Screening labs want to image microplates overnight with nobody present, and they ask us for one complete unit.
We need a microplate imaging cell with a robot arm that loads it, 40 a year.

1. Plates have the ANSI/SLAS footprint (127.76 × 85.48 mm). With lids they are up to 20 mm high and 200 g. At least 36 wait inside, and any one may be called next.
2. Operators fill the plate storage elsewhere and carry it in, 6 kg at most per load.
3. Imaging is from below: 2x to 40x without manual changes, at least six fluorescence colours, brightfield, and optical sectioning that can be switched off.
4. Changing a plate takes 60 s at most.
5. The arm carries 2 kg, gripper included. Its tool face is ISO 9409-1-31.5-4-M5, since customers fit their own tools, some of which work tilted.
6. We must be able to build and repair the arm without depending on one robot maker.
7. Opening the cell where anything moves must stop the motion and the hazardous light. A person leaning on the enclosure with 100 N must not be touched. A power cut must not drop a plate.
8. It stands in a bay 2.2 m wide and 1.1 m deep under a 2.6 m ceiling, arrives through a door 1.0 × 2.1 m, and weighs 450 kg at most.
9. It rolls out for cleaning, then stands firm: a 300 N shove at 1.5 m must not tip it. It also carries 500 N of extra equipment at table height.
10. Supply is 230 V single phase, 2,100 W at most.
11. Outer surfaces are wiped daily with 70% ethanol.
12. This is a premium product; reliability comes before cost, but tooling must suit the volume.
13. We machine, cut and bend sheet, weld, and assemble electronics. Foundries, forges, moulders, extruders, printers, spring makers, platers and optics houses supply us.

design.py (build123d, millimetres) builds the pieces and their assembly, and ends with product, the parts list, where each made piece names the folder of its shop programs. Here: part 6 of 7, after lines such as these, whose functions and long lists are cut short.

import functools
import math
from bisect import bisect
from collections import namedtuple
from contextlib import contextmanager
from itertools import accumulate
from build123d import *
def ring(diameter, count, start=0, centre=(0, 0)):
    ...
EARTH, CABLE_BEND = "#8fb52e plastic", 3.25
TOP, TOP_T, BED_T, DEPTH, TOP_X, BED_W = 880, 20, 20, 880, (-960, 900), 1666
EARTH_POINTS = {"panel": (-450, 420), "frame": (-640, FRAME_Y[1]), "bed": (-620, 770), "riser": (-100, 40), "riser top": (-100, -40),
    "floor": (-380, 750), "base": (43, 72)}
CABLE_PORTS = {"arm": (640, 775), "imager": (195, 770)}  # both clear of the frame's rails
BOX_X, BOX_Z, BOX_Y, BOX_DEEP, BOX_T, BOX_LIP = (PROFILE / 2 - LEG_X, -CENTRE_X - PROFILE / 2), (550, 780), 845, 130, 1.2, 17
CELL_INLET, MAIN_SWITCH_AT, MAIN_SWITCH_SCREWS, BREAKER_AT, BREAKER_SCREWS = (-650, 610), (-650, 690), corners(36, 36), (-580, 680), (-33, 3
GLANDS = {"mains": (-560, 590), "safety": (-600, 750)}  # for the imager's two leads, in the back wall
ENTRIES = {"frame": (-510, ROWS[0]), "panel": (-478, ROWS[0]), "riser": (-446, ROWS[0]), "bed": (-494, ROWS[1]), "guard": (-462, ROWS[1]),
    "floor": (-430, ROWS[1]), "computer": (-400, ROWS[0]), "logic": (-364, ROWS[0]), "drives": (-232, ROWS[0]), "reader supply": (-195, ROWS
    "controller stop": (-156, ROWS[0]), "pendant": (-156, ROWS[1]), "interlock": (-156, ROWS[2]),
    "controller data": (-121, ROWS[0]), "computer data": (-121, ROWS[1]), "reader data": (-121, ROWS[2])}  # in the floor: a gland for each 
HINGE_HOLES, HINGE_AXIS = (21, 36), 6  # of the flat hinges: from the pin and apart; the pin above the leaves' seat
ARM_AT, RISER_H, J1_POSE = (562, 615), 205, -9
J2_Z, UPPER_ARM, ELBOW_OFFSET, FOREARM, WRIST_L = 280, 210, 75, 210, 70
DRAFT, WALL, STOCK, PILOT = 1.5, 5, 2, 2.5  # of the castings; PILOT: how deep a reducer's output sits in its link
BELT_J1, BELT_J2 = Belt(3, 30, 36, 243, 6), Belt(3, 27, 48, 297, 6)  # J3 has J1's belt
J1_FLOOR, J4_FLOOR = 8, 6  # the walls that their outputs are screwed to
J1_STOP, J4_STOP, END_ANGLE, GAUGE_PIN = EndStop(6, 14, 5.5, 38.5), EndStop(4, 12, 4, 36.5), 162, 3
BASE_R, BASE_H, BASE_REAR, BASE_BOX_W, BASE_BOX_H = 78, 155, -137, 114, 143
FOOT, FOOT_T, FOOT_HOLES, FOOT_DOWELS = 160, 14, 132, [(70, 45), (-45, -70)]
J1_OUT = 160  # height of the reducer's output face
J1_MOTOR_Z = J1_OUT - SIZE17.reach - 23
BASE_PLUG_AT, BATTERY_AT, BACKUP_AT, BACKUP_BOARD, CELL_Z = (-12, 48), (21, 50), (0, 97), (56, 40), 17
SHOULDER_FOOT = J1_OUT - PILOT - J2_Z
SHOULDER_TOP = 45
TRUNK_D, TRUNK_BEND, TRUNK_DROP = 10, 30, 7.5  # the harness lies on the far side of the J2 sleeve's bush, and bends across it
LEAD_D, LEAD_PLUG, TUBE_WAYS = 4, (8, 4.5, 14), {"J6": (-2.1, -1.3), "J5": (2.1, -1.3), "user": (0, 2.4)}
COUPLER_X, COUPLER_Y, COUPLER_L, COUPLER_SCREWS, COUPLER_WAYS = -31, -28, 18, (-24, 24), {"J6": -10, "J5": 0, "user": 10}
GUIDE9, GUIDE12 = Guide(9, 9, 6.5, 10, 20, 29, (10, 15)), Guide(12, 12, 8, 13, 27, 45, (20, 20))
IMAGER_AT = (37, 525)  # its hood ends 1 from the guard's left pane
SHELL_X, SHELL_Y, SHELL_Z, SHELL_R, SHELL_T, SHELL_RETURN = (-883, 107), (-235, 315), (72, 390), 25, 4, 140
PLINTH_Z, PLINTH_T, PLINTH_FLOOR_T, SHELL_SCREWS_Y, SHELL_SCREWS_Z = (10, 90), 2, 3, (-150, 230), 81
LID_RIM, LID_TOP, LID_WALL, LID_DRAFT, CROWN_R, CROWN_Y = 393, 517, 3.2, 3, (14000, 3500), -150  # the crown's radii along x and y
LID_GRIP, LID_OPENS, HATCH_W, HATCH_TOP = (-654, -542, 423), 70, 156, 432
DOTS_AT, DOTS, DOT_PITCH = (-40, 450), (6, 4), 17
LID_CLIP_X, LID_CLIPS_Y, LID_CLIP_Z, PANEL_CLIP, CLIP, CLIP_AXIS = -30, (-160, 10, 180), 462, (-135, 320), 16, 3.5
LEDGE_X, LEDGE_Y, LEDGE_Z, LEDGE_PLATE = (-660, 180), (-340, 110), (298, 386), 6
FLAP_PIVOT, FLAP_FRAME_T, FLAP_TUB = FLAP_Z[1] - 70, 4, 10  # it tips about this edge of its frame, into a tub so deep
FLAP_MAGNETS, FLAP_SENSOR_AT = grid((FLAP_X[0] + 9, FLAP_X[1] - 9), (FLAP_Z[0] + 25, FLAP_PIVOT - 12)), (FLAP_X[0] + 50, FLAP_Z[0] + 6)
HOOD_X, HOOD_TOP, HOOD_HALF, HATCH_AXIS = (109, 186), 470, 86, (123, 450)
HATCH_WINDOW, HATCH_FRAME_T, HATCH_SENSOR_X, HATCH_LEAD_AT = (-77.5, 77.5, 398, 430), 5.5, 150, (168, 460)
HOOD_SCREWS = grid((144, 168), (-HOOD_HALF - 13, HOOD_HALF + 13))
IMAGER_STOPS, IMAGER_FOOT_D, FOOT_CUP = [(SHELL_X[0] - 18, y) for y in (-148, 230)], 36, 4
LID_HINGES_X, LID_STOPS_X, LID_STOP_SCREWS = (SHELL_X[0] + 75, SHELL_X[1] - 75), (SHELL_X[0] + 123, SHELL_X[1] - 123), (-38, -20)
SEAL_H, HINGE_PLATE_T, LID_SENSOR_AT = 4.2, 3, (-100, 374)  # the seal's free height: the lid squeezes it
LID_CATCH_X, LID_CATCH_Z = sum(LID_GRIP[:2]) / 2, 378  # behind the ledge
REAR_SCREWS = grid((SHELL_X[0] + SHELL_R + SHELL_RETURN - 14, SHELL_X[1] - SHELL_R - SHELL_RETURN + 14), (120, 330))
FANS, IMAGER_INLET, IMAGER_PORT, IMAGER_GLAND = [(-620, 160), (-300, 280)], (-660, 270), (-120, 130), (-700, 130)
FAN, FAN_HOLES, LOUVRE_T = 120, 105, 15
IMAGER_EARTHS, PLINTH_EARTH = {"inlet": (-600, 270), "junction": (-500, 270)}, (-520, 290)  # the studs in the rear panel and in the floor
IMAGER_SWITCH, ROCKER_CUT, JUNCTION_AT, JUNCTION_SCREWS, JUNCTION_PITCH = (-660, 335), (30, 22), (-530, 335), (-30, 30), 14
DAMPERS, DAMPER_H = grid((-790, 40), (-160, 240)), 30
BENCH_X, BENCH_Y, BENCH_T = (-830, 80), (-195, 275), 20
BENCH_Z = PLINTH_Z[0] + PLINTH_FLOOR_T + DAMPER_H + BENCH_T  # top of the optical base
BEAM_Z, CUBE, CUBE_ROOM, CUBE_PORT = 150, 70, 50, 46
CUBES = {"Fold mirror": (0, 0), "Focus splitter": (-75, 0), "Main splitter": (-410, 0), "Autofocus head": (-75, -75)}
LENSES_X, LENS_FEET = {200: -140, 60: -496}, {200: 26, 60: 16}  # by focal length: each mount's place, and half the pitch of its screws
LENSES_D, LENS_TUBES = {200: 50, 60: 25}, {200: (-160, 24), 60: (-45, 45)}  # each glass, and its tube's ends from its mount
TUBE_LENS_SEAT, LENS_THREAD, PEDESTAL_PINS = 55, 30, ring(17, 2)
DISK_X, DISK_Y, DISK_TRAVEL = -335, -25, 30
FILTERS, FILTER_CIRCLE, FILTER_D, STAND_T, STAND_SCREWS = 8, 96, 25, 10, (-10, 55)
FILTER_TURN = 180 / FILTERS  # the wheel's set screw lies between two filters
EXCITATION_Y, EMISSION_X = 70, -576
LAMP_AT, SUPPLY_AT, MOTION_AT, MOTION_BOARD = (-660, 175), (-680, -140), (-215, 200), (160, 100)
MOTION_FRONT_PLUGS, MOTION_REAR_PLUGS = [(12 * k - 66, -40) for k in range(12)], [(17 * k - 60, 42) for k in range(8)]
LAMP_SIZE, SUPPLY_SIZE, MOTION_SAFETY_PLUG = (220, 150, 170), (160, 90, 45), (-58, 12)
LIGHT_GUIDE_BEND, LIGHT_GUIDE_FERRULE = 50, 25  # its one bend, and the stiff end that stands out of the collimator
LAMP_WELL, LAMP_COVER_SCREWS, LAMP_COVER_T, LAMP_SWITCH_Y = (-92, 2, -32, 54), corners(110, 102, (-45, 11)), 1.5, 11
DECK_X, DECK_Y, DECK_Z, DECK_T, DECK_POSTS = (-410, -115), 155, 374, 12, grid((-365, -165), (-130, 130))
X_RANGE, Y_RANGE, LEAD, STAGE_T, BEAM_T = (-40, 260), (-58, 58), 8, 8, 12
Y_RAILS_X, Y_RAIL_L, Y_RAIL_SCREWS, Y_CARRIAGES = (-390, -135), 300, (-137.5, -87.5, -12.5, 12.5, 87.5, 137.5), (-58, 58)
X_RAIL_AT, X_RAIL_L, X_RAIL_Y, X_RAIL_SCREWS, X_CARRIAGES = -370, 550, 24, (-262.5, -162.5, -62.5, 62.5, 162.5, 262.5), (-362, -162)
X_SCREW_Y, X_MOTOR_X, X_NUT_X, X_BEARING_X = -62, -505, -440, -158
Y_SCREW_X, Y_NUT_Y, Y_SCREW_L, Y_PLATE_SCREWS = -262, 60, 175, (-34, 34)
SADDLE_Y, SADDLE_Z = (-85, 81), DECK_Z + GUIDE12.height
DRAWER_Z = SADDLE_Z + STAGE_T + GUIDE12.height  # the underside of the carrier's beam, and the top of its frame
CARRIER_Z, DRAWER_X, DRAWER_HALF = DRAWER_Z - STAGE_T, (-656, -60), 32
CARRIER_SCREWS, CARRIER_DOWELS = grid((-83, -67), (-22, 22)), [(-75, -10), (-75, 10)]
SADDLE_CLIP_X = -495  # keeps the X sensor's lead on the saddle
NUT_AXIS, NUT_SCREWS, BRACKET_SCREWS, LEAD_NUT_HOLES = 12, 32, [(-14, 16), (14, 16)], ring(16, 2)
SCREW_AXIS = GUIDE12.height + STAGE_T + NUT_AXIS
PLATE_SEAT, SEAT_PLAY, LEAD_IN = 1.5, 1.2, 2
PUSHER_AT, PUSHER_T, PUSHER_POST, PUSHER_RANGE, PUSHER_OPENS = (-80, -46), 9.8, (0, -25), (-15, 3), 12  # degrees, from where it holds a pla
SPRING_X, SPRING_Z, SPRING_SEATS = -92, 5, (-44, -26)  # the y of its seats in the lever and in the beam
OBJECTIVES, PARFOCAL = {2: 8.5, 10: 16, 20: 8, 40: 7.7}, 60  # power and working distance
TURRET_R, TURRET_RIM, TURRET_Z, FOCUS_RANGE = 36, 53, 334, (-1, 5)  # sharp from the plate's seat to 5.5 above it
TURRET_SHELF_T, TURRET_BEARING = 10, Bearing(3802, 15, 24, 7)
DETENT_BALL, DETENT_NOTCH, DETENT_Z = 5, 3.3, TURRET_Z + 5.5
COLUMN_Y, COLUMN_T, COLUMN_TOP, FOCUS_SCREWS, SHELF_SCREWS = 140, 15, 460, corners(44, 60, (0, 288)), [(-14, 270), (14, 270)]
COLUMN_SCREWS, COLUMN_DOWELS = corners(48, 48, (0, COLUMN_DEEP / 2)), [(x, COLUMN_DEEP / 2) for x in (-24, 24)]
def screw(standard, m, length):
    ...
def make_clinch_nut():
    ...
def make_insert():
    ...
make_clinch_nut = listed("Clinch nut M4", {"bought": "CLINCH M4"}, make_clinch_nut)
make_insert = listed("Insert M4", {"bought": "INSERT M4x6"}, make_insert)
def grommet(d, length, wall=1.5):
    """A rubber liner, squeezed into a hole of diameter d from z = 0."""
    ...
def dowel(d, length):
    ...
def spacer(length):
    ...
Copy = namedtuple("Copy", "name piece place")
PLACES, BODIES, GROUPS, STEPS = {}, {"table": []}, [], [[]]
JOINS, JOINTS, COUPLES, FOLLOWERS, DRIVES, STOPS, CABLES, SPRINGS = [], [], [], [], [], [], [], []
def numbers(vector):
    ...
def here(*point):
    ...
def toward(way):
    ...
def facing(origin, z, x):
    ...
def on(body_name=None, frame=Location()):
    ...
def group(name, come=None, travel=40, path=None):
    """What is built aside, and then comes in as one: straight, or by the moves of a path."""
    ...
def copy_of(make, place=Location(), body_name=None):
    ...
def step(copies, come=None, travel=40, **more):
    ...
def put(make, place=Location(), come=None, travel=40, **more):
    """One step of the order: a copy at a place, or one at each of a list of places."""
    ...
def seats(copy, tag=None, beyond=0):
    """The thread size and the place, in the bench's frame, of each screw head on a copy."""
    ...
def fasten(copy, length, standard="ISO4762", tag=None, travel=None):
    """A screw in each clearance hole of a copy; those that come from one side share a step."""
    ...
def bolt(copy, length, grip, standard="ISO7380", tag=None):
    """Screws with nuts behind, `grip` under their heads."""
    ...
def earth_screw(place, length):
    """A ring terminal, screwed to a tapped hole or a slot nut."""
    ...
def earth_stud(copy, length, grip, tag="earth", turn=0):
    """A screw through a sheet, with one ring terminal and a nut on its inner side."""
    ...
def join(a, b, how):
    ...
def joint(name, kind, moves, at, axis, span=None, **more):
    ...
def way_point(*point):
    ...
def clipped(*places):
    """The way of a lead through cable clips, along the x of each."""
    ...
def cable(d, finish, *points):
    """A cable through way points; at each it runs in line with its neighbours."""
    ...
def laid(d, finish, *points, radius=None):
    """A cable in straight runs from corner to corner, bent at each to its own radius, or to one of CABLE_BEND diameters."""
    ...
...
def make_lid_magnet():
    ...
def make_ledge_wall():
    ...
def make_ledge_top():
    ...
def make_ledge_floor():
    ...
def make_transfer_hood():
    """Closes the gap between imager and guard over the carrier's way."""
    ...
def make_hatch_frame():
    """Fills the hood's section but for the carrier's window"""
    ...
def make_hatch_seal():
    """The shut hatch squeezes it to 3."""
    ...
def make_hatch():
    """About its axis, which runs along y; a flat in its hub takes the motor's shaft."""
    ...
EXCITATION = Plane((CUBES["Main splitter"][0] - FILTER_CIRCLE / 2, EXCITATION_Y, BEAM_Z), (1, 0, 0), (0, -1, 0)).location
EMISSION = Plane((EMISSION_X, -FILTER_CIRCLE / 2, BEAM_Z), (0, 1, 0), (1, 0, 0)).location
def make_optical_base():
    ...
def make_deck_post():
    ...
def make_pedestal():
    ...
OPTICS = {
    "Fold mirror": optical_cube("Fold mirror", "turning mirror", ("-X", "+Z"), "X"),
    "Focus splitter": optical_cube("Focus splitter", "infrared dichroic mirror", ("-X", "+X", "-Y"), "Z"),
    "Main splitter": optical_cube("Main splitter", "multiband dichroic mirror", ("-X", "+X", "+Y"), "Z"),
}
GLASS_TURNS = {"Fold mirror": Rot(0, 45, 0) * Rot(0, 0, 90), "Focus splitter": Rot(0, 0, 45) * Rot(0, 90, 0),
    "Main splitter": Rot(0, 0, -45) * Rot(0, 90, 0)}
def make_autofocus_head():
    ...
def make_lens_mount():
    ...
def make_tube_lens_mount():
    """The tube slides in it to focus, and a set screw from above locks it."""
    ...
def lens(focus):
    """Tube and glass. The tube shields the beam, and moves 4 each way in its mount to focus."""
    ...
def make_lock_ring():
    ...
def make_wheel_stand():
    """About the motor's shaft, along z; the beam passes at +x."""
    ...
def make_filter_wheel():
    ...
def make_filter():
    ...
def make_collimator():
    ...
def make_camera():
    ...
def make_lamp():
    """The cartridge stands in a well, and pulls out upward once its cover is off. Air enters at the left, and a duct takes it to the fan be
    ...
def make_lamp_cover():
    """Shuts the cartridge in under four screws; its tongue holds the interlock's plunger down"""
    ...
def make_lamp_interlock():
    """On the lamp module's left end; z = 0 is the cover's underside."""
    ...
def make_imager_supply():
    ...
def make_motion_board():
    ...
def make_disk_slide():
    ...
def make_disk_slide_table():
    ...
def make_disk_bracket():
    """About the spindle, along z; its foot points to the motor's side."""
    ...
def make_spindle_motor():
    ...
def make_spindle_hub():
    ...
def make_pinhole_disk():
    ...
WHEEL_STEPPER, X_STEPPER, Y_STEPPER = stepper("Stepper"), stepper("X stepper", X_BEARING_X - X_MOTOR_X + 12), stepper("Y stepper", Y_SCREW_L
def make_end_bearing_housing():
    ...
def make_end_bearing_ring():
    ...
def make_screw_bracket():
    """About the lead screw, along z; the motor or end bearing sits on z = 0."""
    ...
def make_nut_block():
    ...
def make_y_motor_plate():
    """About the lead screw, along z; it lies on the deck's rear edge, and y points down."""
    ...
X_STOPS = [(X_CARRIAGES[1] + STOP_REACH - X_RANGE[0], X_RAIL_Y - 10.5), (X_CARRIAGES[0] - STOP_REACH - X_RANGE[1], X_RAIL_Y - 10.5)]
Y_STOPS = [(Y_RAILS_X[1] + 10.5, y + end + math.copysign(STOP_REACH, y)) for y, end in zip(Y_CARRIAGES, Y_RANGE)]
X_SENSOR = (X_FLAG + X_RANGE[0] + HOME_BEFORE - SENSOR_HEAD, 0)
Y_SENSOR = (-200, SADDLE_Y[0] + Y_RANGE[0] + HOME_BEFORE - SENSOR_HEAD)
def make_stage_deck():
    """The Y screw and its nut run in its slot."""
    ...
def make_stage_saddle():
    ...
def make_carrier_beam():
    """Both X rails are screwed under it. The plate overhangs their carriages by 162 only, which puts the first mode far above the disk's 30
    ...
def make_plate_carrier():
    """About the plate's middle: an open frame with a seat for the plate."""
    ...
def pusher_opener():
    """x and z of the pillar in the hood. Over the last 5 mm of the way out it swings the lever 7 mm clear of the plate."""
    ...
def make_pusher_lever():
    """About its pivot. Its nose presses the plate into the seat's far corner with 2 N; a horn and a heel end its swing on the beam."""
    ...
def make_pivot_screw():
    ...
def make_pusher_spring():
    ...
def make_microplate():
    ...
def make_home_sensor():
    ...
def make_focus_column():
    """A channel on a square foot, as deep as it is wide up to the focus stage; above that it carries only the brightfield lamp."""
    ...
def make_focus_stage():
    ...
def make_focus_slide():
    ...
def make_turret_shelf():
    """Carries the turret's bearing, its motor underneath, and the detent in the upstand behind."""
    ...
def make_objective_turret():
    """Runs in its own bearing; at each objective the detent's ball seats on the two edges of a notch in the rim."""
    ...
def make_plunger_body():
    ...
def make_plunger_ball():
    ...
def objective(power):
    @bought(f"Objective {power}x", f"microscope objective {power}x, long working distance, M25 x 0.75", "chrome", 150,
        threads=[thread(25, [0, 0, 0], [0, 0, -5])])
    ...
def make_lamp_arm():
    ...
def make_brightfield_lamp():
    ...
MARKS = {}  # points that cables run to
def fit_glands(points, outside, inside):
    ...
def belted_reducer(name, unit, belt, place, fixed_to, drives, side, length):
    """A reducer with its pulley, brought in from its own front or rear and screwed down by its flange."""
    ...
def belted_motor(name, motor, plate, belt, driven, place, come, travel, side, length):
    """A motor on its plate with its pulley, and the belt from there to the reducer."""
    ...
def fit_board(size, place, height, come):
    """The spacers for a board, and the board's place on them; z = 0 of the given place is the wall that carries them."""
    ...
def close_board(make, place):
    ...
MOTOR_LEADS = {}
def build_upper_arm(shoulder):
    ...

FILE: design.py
def build_arm():
    """At the bench's origin: the underside of the base."""
    base = put(make_arm_base)
    join(put(dowel(J1_STOP.pin, J1_STOP.length), Pos(J1_STOP.radius, 0, BASE_H + J1_STOP.out - J1_STOP.length), "+Z", 15), base, "press")
    with on(frame=Rot(0, 0, J1_POSE)):
        joint("J1", "hinge", "shoulder", (0, 0, J1_OUT), "+Z", (-160 - J1_POSE, 160 - J1_POSE))
    driven = belted_reducer("J1", UNIT17, BELT_J1, facing((0, 0, J1_OUT), "+Z", "-X"), "parent", "shoulder", "rear", 14)
    output = PLACES["Size 17 flexspline"]
    output[-1] = output[-1] * Rot(0, 0, J1_POSE)
    belted_motor("J1", SERVO80, make_large_motor_plate, BELT_J1, driven, Pos(-centres(BELT_J1), 0, J1_MOTOR_Z), "-Z", 140, "rear", 10)
    with on(frame=facing((BASE_REAR - 3, 0, 0), "+X", "+Y")):
        with group("connector plate", "-Z", 45):
            plate = put(make_connector_plate)
            put(make_base_connector, Pos(*BASE_PLUG_AT, 3), "+Z", 65)
            fasten(plate, 6, "ISO7380", "plug")
            clip = put(make_battery_clip, Pos(*BATTERY_AT, 3), "+Z", 15)
            fasten(plate, 8, "ISO7380", "battery")
            join(put(make_encoder_battery, Pos(*BATTERY_AT, 3 + CELL_Z), "+Z", 20), clip, "snap")
            board = fit_board(BACKUP_BOARD, Pos(*BACKUP_AT, 3), 12, "+Z")
            fasten(plate, 8, "ISO7380", "board")
            close_board(make_backup_board, board)
        fasten(plate, 10, "ISO7380")
        MARKS["base earth"] = earth_screw(facing((*EARTH_POINTS["base"], 0), "-Z", "-Y"), 12)
        MARKS["base plug"] = [way_point(*BASE_PLUG_AT, -52), way_point(*BASE_PLUG_AT, -70)]
        inlet = way_point(*BASE_PLUG_AT, 13)
        x, y = BATTERY_AT
        cable(1.5, "red plastic", way_point(x, y + 16.75, CELL_Z + 9), way_point(x, y + 22, 31), way_point(13, 84, 32), way_point(11, 88, 19))
        cable(1.5, "black plastic", way_point(x, y - 16.75, CELL_Z + 9), way_point(x, y - 22, 32), way_point(x, y - 12, 39),
            way_point(x + 2, y + 16, 40), way_point(16, 85, 36), way_point(13, 88, 19))
        cable(3, "black rubber", inlet, way_point(-14, 60, 28), way_point(-12, 80, 32), way_point(-10, 88, 19))
    climb = [inlet, way_point(-92, -34, 48), way_point(-45, -34, 48), way_point(0, 0, 60)]
    cable(5, "black rubber", inlet, way_point(-108, -10, 34), way_point(-100, -4, 12), way_point(-80, 0, 8), MOTOR_LEADS["J1"])
    with on("shoulder", Rot(0, 0, J1_POSE) * Pos(0, 0, J2_Z)):
        shoulder = put(make_shoulder, come="+Z", travel=20)
        fasten(shoulder, 14, tag="J1", travel=185)
        join(put(make_j1_guide_tube, Pos(0, 0, SHOULDER_FOOT + PILOT + J1_FLOOR), "+Z", 230), shoulder, "glue")  # retaining compound
        join(put(make_blanking_plug, Pos(0, 0, SHOULDER_TOP), "+Z", 20), shoulder, "press")
        joint("J2", "hinge", "upper arm", (0, 0, 0), "+Y", (-120, 120))
        climb += [way_point(0, 0, -100), way_point(0, 14, -60), way_point(0, 14, -TRUNK_DROP)]
        with on("upper arm"):
            build_upper_arm(shoulder)
    # The harness: a lead with power, brake and encoder cores for each motor, and one for the user. Their plugs are threaded through the hollow axes
    # one by one; up to the elbow the cores then share a wrap-round sleeve.
    m = MARKS
    laid(TRUNK_D, "black rubber", *climb, *m["J2 sleeve"], radius=TRUNK_BEND)
    laid(9, "black rubber", m["J2 sleeve"][-1], *m["J3 sleeve"], *m["elbow"])
    cable(5, "black rubber", m["J2 sleeve"][-1], *m["motor box"], MOTOR_LEADS["J2"])
    cable(5, "black rubber", m["J2 sleeve"][-1], *m["J3 branch"], MOTOR_LEADS["J3"])
    laid(LEAD_D, "black rubber", m["elbow"][-1], *m["J4 branch"], MOTOR_LEADS["J4"])
    for name in COUPLER_WAYS:
        laid(LEAD_D, "black rubber", m["elbow"][-1], *m[f"{name} tail"])
        laid(LEAD_D, "black rubber", *m[f"{name} plug"], *m[f"{name} lead"])
    # The tool lead is a coiled cable that gives J5 and J6 their turns; it is drawn plain
    cable(5, "black rubber", *m["tool lead"], *m["gripper"])
    return base


def build_riser_and_arm():
    with on(frame=Pos(*ARM_AT, TOP) * Rot(0, 0, -90)):
        with group("riser", "+Z", 50):
            foot = put(make_riser_foot)
            column = put(make_riser_column, Pos(0, 0, RISER_FOOT_T), "+Z")
            head = put(make_riser_head, Pos(0, 0, RISER_H - RISER_HEAD_T), "+Z")
            join([foot, head], column, "weld")  # MIG fillets all round
            join(put(dowel(6, 16), [Pos(*p, RISER_H - 9) for p in FOOT_DOWELS], "+Z", 20), head, "press")
        fasten(foot, 50)
        for name, turn in (("riser", 135), ("riser top", 180)):  # one wire comes from the earth bar, the other goes on to the arm's base
            MARKS[f"{name} earth"] = earth_screw(Pos(*EARTH_POINTS[name], RISER_FOOT_T) * Rot(0, 0, turn), 10)
        with on(frame=Pos(0, 0, RISER_H)):
            with group("arm", "+Z", 50):
                base = build_arm()
            for m, place in seats(base):
                put(screw("ISO4762", m, 25), place, path=[numbers(toward("+Z") * 35), numbers(toward("+Y") * math.copysign(150, place.position.Y))])


# ======== The imager, in its own frame

LEADS = {}  # where each electric part takes its cable


def fit_stepper(name, parts, turn=0):
    """A stepper with its face on the bench's z = 0, whose rotor is the body `name`."""
    motor = step([copy_of(parts[0]), copy_of(parts[1], Rot(0, 0, turn), name)], "-Z", 40)
    joint(name, "hinge", name, (0, 0, 0), "+Z")
    DRIVES.append({"joint": name, "by": [c.name for c in motor], "rated": 0.3, "peak": 0.4, "speed": 180 if name == "turret" else 900})
    LEADS[name] = [way_point(0, 0, -40), way_point(0, 0, -56)]


def fit_filter_wheel(name, place, make_port):
    """The filters screw in by hand, from the motor's side."""
    with on(frame=place):
        with group(name, "+Y", 40):
            stand = put(make_wheel_stand)
            fit_stepper(name, WHEEL_STEPPER, FILTER_TURN)
            fasten(stand, 10)
            put(make_port, Pos(FILTER_CIRCLE / 2, 0), "-Z")
            with on(name, Pos(0, 0, STAND_T + 1) * Rot(0, 0, FILTER_TURN)):
                with group(f"{name} filters", "+Z", 40):
                    put(make_filter_wheel)
                    put(make_filter, [Pos(*p, 7) for p in ring(FILTER_CIRCLE, FILTERS, FILTER_TURN)], "-Z", 20)
                put(screw("ISO4026", 3, 6), facing((8, 0, 3.5), "+X", "+Z"), "+X", 80)


def fit_disk():
    with on(frame=Pos(DISK_X + 25, 0, BENCH_Z)):
        slide = step([copy_of(make_disk_slide), copy_of(make_disk_slide_table, Pos(0, DISK_Y), "disk slide")], "+Z")
        joint("disk slide", "slide", "disk slide", (0, DISK_Y, 25), "-Y", (0, DISK_TRAVEL))
        DRIVES.append({"joint": "disk slide", "by": [c.name for c in slide], "rated": 20, "peak": 30, "speed": 30})
        LEADS["disk slide"] = [way_point(0, 20, 12), way_point(0, 50, 12)]
    with on("disk slide", facing((DISK_X, DISK_Y, BEAM_Z), "+X", "+Y")):
        bracket = put(make_disk_bracket, come="+Y")
        fasten(bracket, 8, travel=90)
        spindle = step([copy_of(make_spindle_motor, Pos(0, 0, 3)), copy_of(make_spindle_hub, Pos(0, 0, 3), "pinhole disk")], "+Z")
        fasten(bracket, 6, tag="motor")
        joint("pinhole disk", "hinge", "pinhole disk", (0, 0, 0), "+Z")
        DRIVES.append({"joint": "pinhole disk", "by": [c.name for c in spindle], "rated": 0.02, "peak": 0.05, "speed": 10800})
        LEADS["spindle"] = [way_point(0, 0, 25), way_point(0, -10, 50), way_point(40, -50, 70)]
        with on("pinhole disk"):
            join(put(make_pinhole_disk, Pos(0, 0, -5.5), "-Z"), spindle[1], "glue")


def fit_focus(base):
    with on(frame=Pos(0, COLUMN_Y)), group("focus column", "+Z", 40):
        column = put(make_focus_column)
        join(put(dowel(6, 16), [Pos(*p, BENCH_Z - 8) for p in COLUMN_DOWELS], "-Z", 20), column, "press")
    fasten(base, 35, tag="column")
    stage = step([copy_of(make_focus_stage, Pos(0, COLUMN_Y)), copy_of(make_focus_slide, Pos(0, COLUMN_Y), "focus")], "-Y")
    fasten(column, 20, travel=85)
    joint("focus", "slide", "focus", (0, COLUMN_Y - 30, 288), "+Z", FOCUS_RANGE)
    DRIVES.append({"joint": "focus", "by": [c.name for c in stage], "rated": 30, "peak": 60, "speed": 20})
    with on("focus"):
        with group("turret shelf", "-Y", 40):
            shelf = put(make_turret_shelf)
            with on(frame=Pos(0, TURRET_R, TURRET_Z)):
                inner, outer = ball_bearing(TURRET_BEARING)
                place = Pos(0, 0, -1 - TURRET_BEARING.width)
                rings = step([copy_of(inner, place, "turret"), copy_of(outer, place)], "+Z", 20)
                join(rings[1], shelf, "press")
                with on(frame=Pos(0, 0, -1 - TURRET_SHELF_T)):
                    fit_stepper("turret", WHEEL_STEPPER)
                with on("turret"):
                    turret = put(make_objective_turret, come="+Z")
                    join(rings[0], turret, "glue")  # retaining compound
                    put(screw("ISO4026", 3, 6), facing((8, 0, 11), "+X", "+Z"), "+X", 60)
                fasten(shelf, 10, tag="motor", travel=40)
            fit_detent(turret)
        fasten(shelf, 18)
        with on("turret", Pos(0, TURRET_R, TURRET_Z + 8)):
            for power, point in zip(OBJECTIVES, ring(2 * TURRET_R, len(OBJECTIVES), 90)):
                put(objective(power), Pos(*point), "+Z")


def fit_detent(turret):
    """It takes 0.2 N m to leave a notch; the motor's current is lowered once the ball has seated."""
    edge, r = DETENT_NOTCH / 2, DETENT_BALL / 2
    seated = TURRET_R + math.sqrt(TURRET_RIM**2 - edge**2) + math.sqrt(r**2 - edge**2)
    nose = facing((0, TURRET_R + TURRET_RIM + 0.6, DETENT_Z), "-Y", "+X")
    ball = step([copy_of(make_plunger_body, nose), copy_of(make_plunger_ball, Pos(0, seated, DETENT_Z), "detent")], "+Y", 25)[1]
    joint("detent", "slide", "detent", (0, seated, DETENT_Z), "+Y", (0, 1))
    FOLLOWERS.append({"joint": "detent", "between": [ball.name, turret.name], "toward": -1})


def fit_lead_screw(name, parts, make_bracket, moves, place, nut_z):
    """Motor, bracket, screw and nut block of a stage axis, brought onto their plates as one; returns the screw."""
    with on(frame=place):
        with group(f"{name} drive", "+Y", 50):
            case, rotor, lead_nut = step([copy_of(parts[0]), copy_of(parts[1], body_name=f"{name} screw"),
                copy_of(parts[2], Pos(0, 0, nut_z), moves)])
            bracket = put(make_bracket, come="+Z", travel=480)
            fasten(bracket, 6, "ISO7380", "motor")
            with on(moves):
                block_copy = put(make_nut_block, Pos(0, 0, nut_z), "+Z", 480)
                fasten(lead_nut, 10, "ISO7380")
        fasten(bracket, 10)
        with on(moves):
            fasten(block_copy, 30)
        joint(f"{name} screw", "hinge", f"{name} screw", (0, 0, 0), "+Z")
        sense = round(toward("+Z").dot(Vector(next(j["axis"] for j in JOINTS if j["name"] == name))))
        COUPLES.append({"follows": f"{name} screw", "drive": name, "ratio": -360 / LEAD * sense, "between": [rotor.name, lead_nut.name],
            "unit": True})
        DRIVES.append({"joint": name, "by": [case.name, rotor.name], "rated": 60, "peak": 110, "speed": 160})
        LEADS[name] = [way_point(0, 0, -40), way_point(0, 0, -58)]
    return rotor


def fit_rails(name, parts, places, offsets, carriage_body, span, stops, come):
    """Two rails with two carriages each, and the screws that end their travel: the first stop at the start of the span."""
    for place in places:
        rail, *carriages = step([copy_of(parts[0], place), *(copy_of(parts[1], place * Pos(x, 0), carriage_body) for x in offsets)], come)
        fasten(rail, 10)
    for at, stop, carriage in zip(span, put(screw("ISO4762", 4, 6), stops, come), carriages):
        STOPS.append({"joint": name, "at": at, "between": [carriage.name, stop.name]})


def fit_pusher(carrier, beam):
    """A sprung lever, beyond the fingers' tips, presses the plate into the corner of its seat."""
    plate = put(make_microplate, Pos(0, 0, CARRIER_Z + PLATE_SEAT), "+Z", 30)
    join(plate, carrier, "rests")
    with on(frame=Pos(0, 0, DRAWER_Z)):
        spring = put(make_pusher_spring, facing((SPRING_X, SPRING_SEATS[1], SPRING_Z), "-Y", "+X"), "-Y", 25)
        SPRINGS.append({"copy": spring.name, "from": way_point(SPRING_X, SPRING_SEATS[1], SPRING_Z), "to": ["pusher", here(SPRING_X, SPRING_SEATS[0], SPRING_Z)]})
        joint("pusher", "hinge", "pusher", (*PUSHER_AT, 0), "+Z", (PUSHER_RANGE[0], 0))
        with on("pusher"):
            lever = put(make_pusher_lever, Pos(*PUSHER_AT), "-Y", 30)
        put(make_pivot_screw, Pos(*PUSHER_AT), "+Z", 25)
    STOPS.extend({"joint": "pusher", "at": at, "between": [lever.name, other.name]} for at, other in ((PUSHER_RANGE[0], beam), (0, plate)))


def build_drawer():
    """The carrier on its beam and rails, and the saddle under their carriages."""
    with on("carrier"):
        beam = put(make_carrier_beam, Pos(0, 0, DRAWER_Z))
        under = lambda point: facing((*point, DRAWER_Z), "-Z", "+X")
        fit_rails("stage x", guide(GUIDE12, X_RAIL_L, X_RAIL_SCREWS), [under((X_RAIL_AT, s * X_RAIL_Y)) for s in (-1, 1)],
            [x - X_RAIL_AT for x in X_CARRIAGES[::-1]], "saddle", X_RANGE, [under(p) for p in X_STOPS], "-Z")
        with group("carrier frame", "-Z", 25):
            carrier = put(make_plate_carrier, Pos(0, 0, CARRIER_Z))
            join(put(dowel(4, 16), [Pos(*p, CARRIER_Z + 1) for p in CARRIER_DOWELS], "+Z", 20), carrier, "press")
        fasten(beam, 14)
        fit_pusher(carrier, beam)
    with group("saddle", "-Z", 25):
        saddle = put(make_stage_saddle, Pos(0, 0, SADDLE_Z))
        fasten(put(make_home_sensor, Pos(*X_SENSOR, SADDLE_Z + STAGE_T), "+Z"), 10)
        join(put(make_cable_clip, Pos(SADDLE_CLIP_X, 0, SADDLE_Z + STAGE_T), "+Z", 15), saddle, "glue")
    fasten(saddle, 8, tag="drawer")
    joint("stage x", "slide", "carrier", (X_CARRIAGES[1], X_RAIL_Y, DRAWER_Z - 6), "+X", X_RANGE, after={"hatch": 85})
    LEADS["x sensor"] = [way_point(X_SENSOR[0] - 5, 0, SADDLE_Z + 10.5), *clipped(Pos(SADDLE_CLIP_X, 0, SADDLE_Z + STAGE_T))[::-1],
        way_point(-519, 2, SADDLE_Z + 8), way_point(-526, 6, SADDLE_Z - 6)]
    return saddle


def build_stage():
    with group("stage", "+Z", 110):
        deck = put(make_stage_deck, Pos(0, 0, DECK_Z))
        fit_rails("stage y", guide(GUIDE12, Y_RAIL_L, Y_RAIL_SCREWS), [Pos(x, 0, DECK_Z) * Rot(0, 0, 90) for x in Y_RAILS_X], Y_CARRIAGES,
            "saddle", Y_RANGE, [Pos(*p, DECK_Z) for p in Y_STOPS], "+Z")
        joint("stage y", "slide", "saddle", (Y_RAILS_X[1], Y_CARRIAGES[1], DECK_Z + 6), "+Y", Y_RANGE)
        fasten(put(make_home_sensor, Pos(*Y_SENSOR, DECK_Z) * Rot(0, 0, 90), "+Z"), 10)
        with on("saddle"):
            with group("drawer", "+Z", 40):
                saddle = build_drawer()
            fasten(saddle, 8)
            axis = SADDLE_Z + STAGE_T + SCREW_AXIS
            lead_screw = fit_lead_screw("stage x", X_STEPPER, make_screw_bracket, "carrier", facing((X_MOTOR_X, X_SCREW_Y, axis), "+X", "+Y"),
                X_NUT_X - X_MOTOR_X - 6)
            with on(frame=facing((X_BEARING_X, X_SCREW_Y, axis), "-X", "-Y")):
                with group("end bearing", path=[numbers(toward("-Z") * 38), numbers(toward("+Y") * 60)]):
                    bracket = put(make_screw_bracket)
                    rings = step([copy_of(make_end_bearing_housing), copy_of(make_end_bearing_ring, body_name="stage x screw")], "-Z")
                    fasten(bracket, 8, "ISO7380", "motor")
                fasten(bracket, 10)
                join(rings[1], lead_screw, "glue")  # retaining compound
        fit_lead_screw("stage y", Y_STEPPER, make_y_motor_plate, "saddle", facing((Y_SCREW_X, DECK_Y + 3, SADDLE_Z - NUT_AXIS), "-Y", "-X"),
            DECK_Y + 3 - Y_NUT_Y - 6)
    fasten(deck, 16)

def build_optical_bench():
    base = put(make_optical_base, Pos(0, 0, BENCH_Z - BENCH_T))
    fit_disk()
    for name, point in CUBES.items():
        with on(frame=Pos(*point)), group(f"{name} pedestal", "+Z", 20):
            pedestal = put(make_pedestal, Pos(0, 0, BENCH_Z))
            for z, come in ((BENCH_Z, "-Z"), (BEAM_Z - CUBE / 2, "+Z")):
                join(put(dowel(3, 10), [Pos(*p, z - 5) for p in PEDESTAL_PINS], come, 15), pedestal, "press")
    for name, (cube, glass) in OPTICS.items():
        place = Pos(*CUBES[name], BEAM_Z)
        step([copy_of(cube, place), copy_of(glass, place * GLASS_TURNS[name])], "+Z")
    put(make_autofocus_head, Pos(*CUBES["Autofocus head"], BEAM_Z), "+Z", 60)
    fasten(base, 80, tag="cubes")
    for (focus, x), make_mount in zip(LENSES_X.items(), (make_tube_lens_mount, make_lens_mount)):
        with on(frame=facing((x, 0, BEAM_Z), "+X", "+Y")), group(f"lens f{focus}", "+Y", 60):
            put(make_mount)
            tube, glass = lens(focus)
            step([copy_of(tube), copy_of(glass, Pos(0, 0, -3))], "+Z", 20 - LENS_TUBES[focus][0])
            if make_mount is make_lens_mount:
                put(make_lock_ring, Pos(0, 0, 6), "+Z", 90)
            else:
                put(screw("ISO4026", 5, 8), facing((0, TUBE_LENS_SEAT / 2 - 0.01 + 8, 0), "+Y", "+X"), "+Y", 20)
    fit_filter_wheel("excitation wheel", EXCITATION, make_collimator)
    fit_filter_wheel("emission wheel", EMISSION, make_camera)
    for make, point in ((make_lamp, LAMP_AT), (make_imager_supply, SUPPLY_AT)):
        fasten(put(make, Pos(*point, BENCH_Z), "+Z"), 12)
    with on(frame=Pos(*LAMP_AT, BENCH_Z + LAMP_SIZE[2])):
        fasten(put(make_lamp_interlock, Pos(-LAMP_SIZE[0] / 2, LAMP_SWITCH_Y), "-X", 20), 20)
        fasten(put(make_lamp_cover, come="+Z", travel=20), 8, "ISO7380")
    fasten(base, 30, tag="stands")
    board = fit_board(MOTION_BOARD, Pos(*MOTION_AT, BENCH_Z), 12, "+Z")
    fasten(base, 25, tag="board")
    close_board(make_motion_board, board)
    put(make_deck_post, [Pos(*p, BENCH_Z) for p in DECK_POSTS], "+Z")
    fit_focus(base)
    fasten(base, 30, tag="posts")
    build_stage()
    with group("brightfield", "+Z", 40):
        arm = put(make_lamp_arm, Pos(0, 0, COLUMN_TOP))
        put(make_brightfield_lamp, Pos(0, 0, COLUMN_TOP), "-Z")
        fasten(arm, 10, tag="lamp")
    fasten(arm, 12)
    put(make_damper, [Pos(*p, BENCH_Z - BENCH_T - DAMPER_H) for p in DAMPERS], "-Z")
    fasten(base, 30, tag="dampers")


def build_shell():
    shell = put(make_imager_shell)
    with on(frame=Pos(0, SHELL_Y[0] + SHELL_T, 0)):
        frame = put(make_flap_frame, come="+Y")
        join(frame, shell, "glue")
        keepers = put(make_flap_magnet, [Pos(x, 2, z) for x, z in FLAP_MAGNETS], "-Y")
        join(keepers, frame, "glue")
        put(make_lid_sensor, Pos(FLAP_SENSOR_AT[0], FLAP_FRAME_T, FLAP_SENSOR_AT[1]) * Rot(0, 0, 90), "+Y")
        fasten(frame, 10, "ISO10642")
        put(make_lid_catch, Pos(LID_CATCH_X, 0), "+Y")
    fasten(shell, 10, "ISO10642", "catch")
    with group("ledge", "+Z", 120):
        wall = put(make_ledge_wall)
        floor, top = put(make_ledge_floor, Pos(0, 0, LEDGE_Z[0]), "-Z"), put(make_ledge_top, Pos(0, 0, LEDGE_Z[1]), "+Z")
        join([floor, top], wall, "glue")  # solvent cement
        join(put(make_insert, [Pos(*p, LEDGE_Z[1] + LEDGE_PLATE) for p in HOOD_SCREWS], "+Z", 15), top, "press")  # knurled, set hot
    join([wall, floor, top], shell, "glue")
    with on(frame=Pos(0, SHELL_Y[1] - SHELL_T, 0)):
        with group("imager rear panel", "-Y", 60):
            panel = put(make_imager_rear_panel)
            join(put(make_clinch_nut, [facing((x, -2, z), "-Y", "+X") for x, z in REAR_SCREWS], "-Y", 15), panel, "press")
            join(put(make_rear_seal, Pos(0, 0, SHELL_Z[1]), "+Y", 15), panel, "glue")
            for name in IMAGER_EARTHS:
                MARKS[f"{name} earth"] = earth_stud(panel, 10, 2, f"{name} earth")
            join(put(make_mains_switch, facing((IMAGER_SWITCH[0], 0, IMAGER_SWITCH[1]), "-Y", "+X"), "+Y"), panel, "snap")
            put(make_mains_junction, facing((JUNCTION_AT[0], -2, JUNCTION_AT[1]), "-Y", "+X"), "-Y")
            fasten(panel, 8, "ISO7380", "junction")
            put(make_light_trap, [facing((x, -2, z), "-Y", "+X") for x, z in FANS], "-Y")
            put(make_fan, [facing((x, -2 - LOUVRE_T, z), "-Y", "+X") for x, z in FANS], "-Y")  # one draws air in; the other draws it out through the lamp
            fasten(panel, 25, "ISO7380", "fans")
            fit_glands([IMAGER_GLAND], 0, -2)
            socket = put(make_mains_inlet, facing((IMAGER_INLET[0], -2, IMAGER_INLET[1]), "-Y", "+X"), "-Y")
            fasten(panel, 6, "ISO7380", "inlet")
            join(put(make_mains_plug, facing((IMAGER_INLET[0], -2, IMAGER_INLET[1]), "-Y", "+X"), "+Y"), socket, "press")
            join(put(make_panel_grommet, facing((IMAGER_PORT[0], 0, IMAGER_PORT[1]), "-Y", "+X"), "+Y"), panel, "press")
    fasten(shell, 10, "ISO7380", "rear")
    join(put(make_cable_clip, panel_clip(), "-Y", 15), panel, "glue")
    put(make_lid_sensor, Pos(SHELL_X[0] + SHELL_T, *LID_SENSOR_AT), "+X")
    fasten(shell, 10, "ISO7380", "sensor")
    stops = put(make_lid_stop, [Pos(x, SHELL_Y[1], LID_RIM - 1.5) for x in LID_STOPS_X], "+Y")
    fasten(shell, 12, "ISO7380", "stops")
    rear_corners = lambda inset, z: [Pos(x + s * inset, SHELL_Y[1] - inset, z) * Rot(0, 0, 45 * s - 45) for x, s in zip(SHELL_X, (1, -1))]
    join(put(make_hinge_plate, rear_corners(SHELL_T, lid_hinge_holes(-1)[0][1]), "+Z", 70), shell, "glue")
    seal = put(make_lid_seal, Pos(0, 0, SHELL_Z[1]), "+Z")
    join(seal, shell, "glue")
    hinges = []
    for x in LID_HINGES_X:
        place = facing((x, SHELL_Y[1], LID_RIM - 1.5), "+Y", "+Z")
        hinges.append(step([copy_of(LID_HINGE[0], place),
            copy_of(LID_HINGE[1], lid_wall(1) * facing((x, 0, LID_RIM - 1.5), "+Y", "+Z") * Pos(-HINGE_LEAN, 0), "lid")], "+Y"))
        bolt(hinges[-1][0], 20, HINGE_AXIS + SHELL_T + HINGE_PLATE_T, "ISO10642")
    joint("lid", "hinge", "lid", (LID_HINGES_X[0], SHELL_Y[1] + HINGE_AXIS, LID_RIM - 1.5), "-X", (0, LID_OPENS),
        holds_by=[c.name for c in hinges[0]])
    with on("lid"):
        with group("lid", "-Y", 60):
            lid = put(make_imager_lid)
            grip = put(make_lid_grip, Pos(0, SHELL_Y[0]), "-Z")
            join(grip, lid, "glue")
            join(put(make_catch_plate, Pos(LID_CATCH_X, SHELL_Y[0] + SHELL_T + 8, LID_RIM) * Rot(0, 0, 90), "-Z"), grip, "glue")
            join(put(make_brush_seal, come="+X"), lid, "glue")
            join(put(make_status_lights, lid_wall(-1) * Pos(DOTS_AT[0], LID_WALL, DOTS_AT[1]), "+Y"), lid, "glue")
            for place in lid_clips():
                join(put(make_cable_clip, place, Plane(place).z_dir, 15), lid, "glue")
            join(put(make_lid_hinge_plate, rear_corners(*lid_corner()), "-Z", 70), lid, "glue")
            left_wall = Pos(SHELL_X[0], LID_SENSOR_AT[0], LID_RIM - 1.5) * Rot(0, LID_DRAFT, 0)
            join(put(make_lid_magnet, left_wall * Pos(LID_WALL, 0, 4.5), "+X"), lid, "glue")
        for _, moving in hinges:
            bolt(moving, 20, HINGE_AXIS + LID_WALL + HINGE_PLATE_T, "ISO10642")
    STOPS.extend({"joint": "lid", "at": at, "between": [lid.name, other.name]} for at, other in ((0, seal), (LID_OPENS, stops[0])))
    with group("service flap", "-Y", 30):
        flap = put(make_service_flap, Pos(0, SHELL_Y[0]))
        magnets = put(make_flap_magnet, [Pos(x, SHELL_Y[0] + SHELL_T, z) for x, z in FLAP_MAGNETS], "+Y")
        join(magnets, flap, "glue")
        join(put(make_lid_magnet, Pos(FLAP_SENSOR_AT[0], SHELL_Y[0] + SHELL_T, FLAP_SENSOR_AT[1] + 17) * Rot(0, 0, 90), "+Y"), flap, "glue")
    for magnet, keeper in zip(magnets, keepers):
        join(magnet, keeper, "magnet")
    return shell


def build_hood():
    with group("hood", "+Z", 130):
        hood = put(make_transfer_hood)
        bolt(put(make_home_sensor, facing((HATCH_SENSOR_X, 0, HOOD_TOP - 2), "-Z", "+X"), "-Z", 90), 10, 6, "ISO4762")
        join(put(grommet(7, 2), facing((HATCH_LEAD_AT[0], HOOD_HALF + 2, HATCH_LEAD_AT[1]), "+Y", "+X"), "+Y", 15), hood, "press")
        x, z = pusher_opener()
        opener = put(spacer(20), facing((x, -HOOD_HALF, z), "+Y", "+Z"), "+Y", 25)
        fasten(hood, 8, "ISO7380", "opener")
        FOLLOWERS.append({"joint": "pusher", "between": ["Pusher lever-1", opener.name], "toward": 1})
        place = facing((HATCH_AXIS[0], HOOD_HALF + 2, HATCH_AXIS[1]), "-Y", "+X")
        with on("hatch", Pos(HATCH_AXIS[0], 0, HATCH_AXIS[1])):
            hatch = put(make_hatch, come="-Z", travel=90)
            join(put(dowel(4, 20), facing((0, 12 - HOOD_HALF + 3.5, 0), "-Y", "+X"), "-Y"), hatch, "glue")
        motor = step([copy_of(make_gear_motor, place), copy_of(make_gear_motor_shaft, place, "hatch")], "+Y")
        join(motor[1], hatch, "glue")
        fasten(hood, 6, tag="motor", travel=12)
        with group("hatch frame", "-X", 20):
            frame = put(make_hatch_frame)
            join(put(make_hatch_seal, Pos(HOOD_X[0] + HATCH_FRAME_T, 0), "+X"), frame, "glue")
        join(frame, hood, "glue")
    fasten(hood, 8, "ISO7380", travel=130)
    joint("hatch", "hinge", "hatch", (HATCH_AXIS[0], 0, HATCH_AXIS[1]), "-Y", (0, 85))
    DRIVES.append({"joint": "hatch", "by": [c.name for c in motor], "rated": 0.2, "peak": 0.3, "speed": 120, "brake": True})


def wire_imager_mains(rear):
    """Inlet, switch and junction in a row; from there one lead goes to the supply, and one through the cover's interlock to the lamp."""
    inlet = lambda x, out=0: way_point(IMAGER_INLET[0] + x, rear - 38 - out, IMAGER_INLET[1])
    switch = lambda x, out=24: way_point(IMAGER_SWITCH[0] + x, rear - out, IMAGER_SWITCH[1])
    junction = lambda k, out=19, rise=0: way_point(JUNCTION_AT[0] + k * JUNCTION_PITCH, rear - out, JUNCTION_AT[1] + rise)
    laid(5, "black rubber", inlet(-7), inlet(-7, 18), switch(-7, 56), switch(-7))
    laid(5, "black rubber", switch(7), switch(7, 44), junction(-2, 44), junction(-2))
    laid(3, EARTH, inlet(7), inlet(7, 14), way_point(-610, rear - 48, 312), way_point(-600, rear - 16, 316), *MARKS["inlet earth"][::-1])
    laid(3, EARTH, *MARKS["junction earth"], way_point(-504, rear - 36, 308), junction(1, 38), junction(1))
    laid(3, EARTH, junction(2), junction(2, 32), way_point(-450, rear - 32, 335), way_point(-450, 290, 30), *MARKS["plinth earth"][::-1])
    x, y, z = LAMP_AT[0] - LAMP_SIZE[0] / 2, LAMP_AT[1] + LAMP_SWITCH_Y, BENCH_Z + LAMP_SIZE[2]
    laid(6, "black rubber", junction(-1), junction(-1, 60), junction(-1, 60, 45), way_point(x - 8, rear - 60, 380), way_point(x - 8, rear - 60, z - 24),
        way_point(x - 8, y + 18, z - 24))
    laid(6, "black rubber", *(way_point(x + a, y + b, z - 24) for a, b in ((-8, -18), (-8, -108), (34, -108), (34, -LAMP_SWITCH_Y - LAMP_SIZE[1] / 2))))
    laid(6, "black rubber", junction(0), junction(0, 42), junction(0, 42, -97), way_point(-805, rear - 36, 238), way_point(-825, 120, 110),
        way_point(-815, -125, 90), way_point(-760, -125, 90))


def wire_imager():
    """Most leads end on a plug of the motion board."""
    over = lambda point: [way_point(MOTION_AT[0] + point[0], MOTION_AT[1] + point[1], BENCH_Z + z) for z in (52, 20)]
    plug, side = (lambda k: over(MOTION_FRONT_PLUGS[k])), (lambda k: over(MOTION_REAR_PLUGS[k]))
    x, y = Y_SENSOR
    with on("saddle"):
        drop = way_point(-585, X_SCREW_Y, 380)  # the X motor's lead hangs below the drawer's rails before it crosses them
    runs = [
        [*LEADS["stage x"], drop, way_point(-560, 0, 310), way_point(-480, 140, 280), way_point(-330, 170, 200)],
        [*LEADS["stage y"], way_point(Y_SCREW_X, 234, 345), way_point(-266, 215, 260), way_point(-269, 170, 170)],
        [way_point(x, y - 5, DECK_Z + 2.5), way_point(x, y - 20, DECK_Z - 4), way_point(x - 4, y - 16, 340), way_point(-220, -60, 320),
            way_point(-235, 100, 260), way_point(-255, 150, 170)],
        [*LEADS["x sensor"], way_point(-528, 20, 345), way_point(-470, 150, 300), way_point(-300, 175, 215)],
        [*LEADS["excitation wheel"], way_point(-455, 165, 110), way_point(-365, 170, 110), way_point(-270, 145, 135)],
        [*LEADS["emission wheel"][:1], way_point(EMISSION_X - 47, -56, 142), way_point(-620, -72, 90), way_point(-595, -82, 70),
            way_point(-555, -80, 68), way_point(-520, -50, 68), way_point(-516, 25, 68), way_point(-505, 100, 70), way_point(-430, 105, 70),
            way_point(-370, 95, 72), way_point(-260, 130, 110)],
        [*LEADS["disk slide"], way_point(-280, 100, 90)],
        [*LEADS["spindle"], way_point(-240, -30, 105), way_point(-235, 100, 105)],
        [*LEADS["turret"], way_point(-25, 70, 235), way_point(-55, 125, 200), way_point(-125, 165, 170)],
        [way_point(-30, COLUMN_Y - 15, 270), way_point(-55, COLUMN_Y - 12, 262), way_point(-130, 168, 180)],
        [way_point(-97, -85, 150), way_point(-116, -80, 135), way_point(-118, -50, 90), way_point(-118, 120, 85), way_point(-135, 160, 128)],
        [way_point(16, 0, COLUMN_TOP - 10), way_point(32, 20, COLUMN_TOP - 8), way_point(42, 160, COLUMN_TOP - 15), way_point(-45, 200, 370),
            way_point(-110, 175, 170)],
    ]
    for k, run in enumerate(runs):
        cable(4, "black rubber", *run, *plug(k))
    rear = SHELL_Y[1] - SHELL_T
    cable(6, "red plastic", way_point(-600, -140, 85), way_point(-552, -135, 78), way_point(-538, -20, 76), way_point(-536, 80, 78), way_point(-500, 225, 80),
        way_point(-330, 250, 110), *side(0))
    for k, (x, z) in enumerate(FANS):
        y = rear - 27 - LOUVRE_T
        cable(3, "black rubber", way_point(x + 60, y + 5, z - 45), way_point(x + 80, y - 8, z - 50), way_point(-290 + 70 * k, 256, 150), *side(1 + k))
    with on("lid"):
        *along_side, last = lid_clips()
        lights = [way_point(DOTS_AT[0], SHELL_Y[0] + 12, DOTS_AT[1]), way_point(-20, -205, 456), way_point(70, -198, LID_CLIP_Z), *clipped(*along_side),
            way_point(78, 282, LID_CLIP_Z), *clipped(last), way_point(-95, 270, 452)]
    loop = [way_point(-130, 245, 395), *clipped(panel_clip())]  # its slack lets the lid open
    cable(3, "black rubber", *lights, *loop, way_point(-160, 262, 200), *side(4))
    cable(3, "black rubber", way_point(LAMP_AT[0] + LAMP_SIZE[0] / 2, 230, 130), way_point(-500, 235, 140), way_point(-260, 250, 165), *side(5))
    port = [way_point(IMAGER_PORT[0], y, IMAGER_PORT[1]) for y in (rear + 22, rear - 20)]
    behind = [way_point(140, 290, 260), way_point(60, rear + 28, 160), *port]
    cable(4, "black rubber", way_point(HATCH_AXIS[0], HOOD_HALF + 36, HATCH_AXIS[1]), way_point(135, 155, 430), *behind, *side(6))
    x, z = HATCH_LEAD_AT
    cable(3, "black rubber", way_point(HATCH_SENSOR_X + 12, 0, HOOD_TOP - 5), way_point(x + 4, 15, HOOD_TOP - 6),
        *(way_point(x, HOOD_HALF + y, z) for y in (-25, -8, 12)), way_point(155, 160, 425), *behind, *side(3))
    x, tail = CUBES["Main splitter"][0], EXCITATION_Y + 60
    y = tail + LIGHT_GUIDE_FERRULE + LIGHT_GUIDE_BEND
    laid(8, "black rubber", way_point(LAMP_AT[0] + LAMP_SIZE[0] / 2, y, BEAM_Z), way_point(x, y, BEAM_Z), way_point(x, tail, BEAM_Z),
        radius=LIGHT_GUIDE_BEND)  # liquid light guide, square to the lamp's port and in line with the collimator
    wire_imager_mains(rear)
    cable(4, "red plastic", way_point(-750, -105, BENCH_Z + SUPPLY_SIZE[2]), way_point(-765, -85, 135), way_point(-770, -35, BEAM_Z),
        way_point(EMISSION_X - 150, -15, BEAM_Z))
    # The safety lead: two pairs run through the lid's and the flap's sensors, and a third switches the board's drive rail
    x, z = IMAGER_GLAND
    gland = way_point(x, rear - 22, z)
    cable(4, "red plastic", gland, way_point(x - 8, 266, 110), way_point(x + 20, 260, 82), way_point(-540, 260, 82), way_point(-330, 225, 115),
        *over(MOTION_SAFETY_PLUG))
    x, (y, z) = SHELL_X[0] + SHELL_T + 11, LID_SENSOR_AT
    cable(4, "red plastic", gland, way_point(-730, 272, 140), way_point(-835, 255, 230), way_point(-850, 150, 300), way_point(-850, -60, 345),
        way_point(x, y + 8, z))
    cable(4, "red plastic", way_point(x, y - 8, z), way_point(-850, -135, 345), way_point(-830, -200, 200), way_point(-750, -208, 105),
        way_point(FLAP_SENSOR_AT[0] - 15, SHELL_Y[0] + 15, FLAP_SENSOR_AT[1]))
    down = [way_point(CABLE_PORTS["imager"][0] - IMAGER_AT[0], CABLE_PORTS["imager"][1] - IMAGER_AT[1], z) for z in (60, -80)]
    MARKS["imager data"] = [way_point(90, rear + 24, 135), way_point(150, 295, 140), *down]
    MARKS["camera"] = [way_point(EMISSION_X - 150, 0, BEAM_Z), way_point(-785, 20, 190), way_point(-750, 65, 235), way_point(-530, 70, 255),
        way_point(-400, 205, 250), way_point(-140, 262, 150), *port[::-1]]
    MARKS["motion"] = [*side(7)[::-1], *port[::-1]]
    MARKS["imager mains"] = [way_point(IMAGER_INLET[0] - x, rear + 10.5, IMAGER_INLET[1])
        for x in (40, 60)] + [way_point(-800, 332, 215), way_point(-900, 330, 110)]
    MARKS["imager safety"] = [gland, way_point(IMAGER_GLAND[0], rear + 52, IMAGER_GLAND[1]), way_point(-905, 338, 128)]


def build_imager():
    with on(frame=Pos(*IMAGER_AT, TOP)):
        with group("imager", "+Z", 40):
            floor = put(make_plinth_floor, Pos(0, 0, PLINTH_Z[0]))
            wall = put(make_plinth_wall, come="+Z", travel=100)
            join(wall, floor, "weld")  # stitch welds from inside
            for x, way in ((SHELL_X[0] + SHELL_T + PLINTH_T, "+X"), (SHELL_X[1] - SHELL_T - PLINTH_T, "-X")):
                join(put(make_clinch_nut, [facing((x, y, SHELL_SCREWS_Z), way, "+Y") for y in SHELL_SCREWS_Y], way, 15), wall, "press")
            MARKS["plinth earth"] = earth_stud(floor, 10, PLINTH_FLOOR_T, turn=180)
            with group("optical bench", "+Z", 100):
                build_optical_bench()
            feet = put(make_imager_foot, [Pos(*p, PLINTH_Z[0]) for p in DAMPERS], "-Z")
            with group("shell", "+Z", 480):
                shell = build_shell()
            fasten(shell, 10, "ISO7380")
            build_hood()
        join(feet, Copy("Worktop-1", "", None), "rests")
        for stop in put(make_imager_stop, [Pos(*p) for p in IMAGER_STOPS], "-X"):
            fasten(stop, 35, travel=520)
        wire_imager()


def wire_switch_box(gear):
    """gear: the ways of each unit, in its roof and in its floor. Returns the run of each cable that leaves, from its way out through its gland."""
    roof, floor = (lambda name, k=0: gear[name][0][k]), (lambda name, k=0: gear[name][1][k])
    at = lambda x, y, z: way_point(x, BOX_Y + y, z)
    level = lambda way, z: way_point(*way[1][:2], z)
    loop = lambda d, finish, a, b, z: laid(d, finish, a, level(a, z), level(b, z), b)
    bar, mains, drives, breaker = "Earth bar-1", "Mains terminals-1", "Drive terminals-1", "Breaker-1"
    first, second, supply, relay, network = "Contactor-1", "Contactor-2", "Cell supply-1", "Safety relay-1", "Network switch-1"
    (x, z), (switch_x, switch_z) = CELL_INLET, MAIN_SWITCH_AT
    laid(5, "black rubber", at(x - 8, -36, z), at(x - 8, -72, z), at(switch_x, -72, switch_z - 12), at(switch_x, -50, switch_z - 12))
    laid(5, "black rubber", at(switch_x, -50, switch_z + 12), at(switch_x, -72, switch_z + 12), at(switch_x, -72, 765), at(-590, -72, 765),
        level(roof(breaker), 750), roof(breaker))
    laid(5, "black rubber", floor(breaker), level(floor(breaker), 612), at(-535, -85, 612), at(-470, -85, 730), level(roof(mains), 730), roof(mains))
    loop(5, "black rubber", roof(mains, 3), roof(first), 728)
    loop(5, "black rubber", floor(first), floor(second), 615)
    loop(5, "black rubber", roof(second), roof(drives), 728)
    loop(6, "black rubber", roof(mains, 2), roof(supply), 764)
    for a, b, height in ((roof(supply, 1), roof(relay, 2), 748), (roof(supply, 2), roof(network, 2), 748), (roof(relay, 1), roof(second, 1), 752),
        (floor(relay, 1), floor(first, 1), 595)):
        loop(3, "red plastic", a, b, height)
    laid(4, EARTH, at(x + 8, -36, z), at(x + 8, -72, z), at(-540, -66, 650), at(-520, -66, 715), level(roof(bar), 715), roof(bar))
    laid(4, EARTH, *MARKS["lid earth"], at(-484, -100, 740), level(roof(bar, 1), 735), roof(bar, 1))
    laid(4, EARTH, *MARKS["box earth"], at(-470, -18, 762), level(roof(bar, 2), 735), roof(bar, 2))
    laid(4, EARTH, roof(bar, 3), level(roof(bar, 3), 755), at(-420, -44, 755), at(-300, -40, 742), level(roof(drives, 1), 742), roof(drives, 1))
    loop(4, EARTH, roof(bar, 4), roof(mains, 1), 745)
    ways = {"frame": floor(bar), "bed": floor(bar, 1), "panel": floor(bar, 2), "guard": floor(bar, 3), "riser": floor(bar, 4),
        "floor": floor(bar, 5), "computer": floor(mains, 1), "logic": floor(mains, 3), "drives": floor(drives), "reader supply": floor(supply, 2),
        "controller stop": floor(relay), "pendant": floor(relay, 2), "interlock": floor(relay, 3),
        "controller data": floor(network), "computer data": floor(network, 1), "reader data": floor(network, 2)}
    runs = {name: [way, level(way, way[1][2] - 10), at(*ENTRIES[name], BOX_Z[0] + 20), at(*ENTRIES[name], BOX_Z[0] - 55)] for name, way in ways.items()}
    (x, z), (safety_x, safety_z) = GLANDS.values()
    runs["mains"] = [floor(mains), level(floor(mains), z), at(-430, -88, z), at(x, -88, z), at(x, 30, z)]
    runs["safety"] = [roof(relay, 3), level(roof(relay, 3), 766), at(-230, -112, 766), at(safety_x, -112, safety_z), at(safety_x, 30, safety_z)]
    return runs
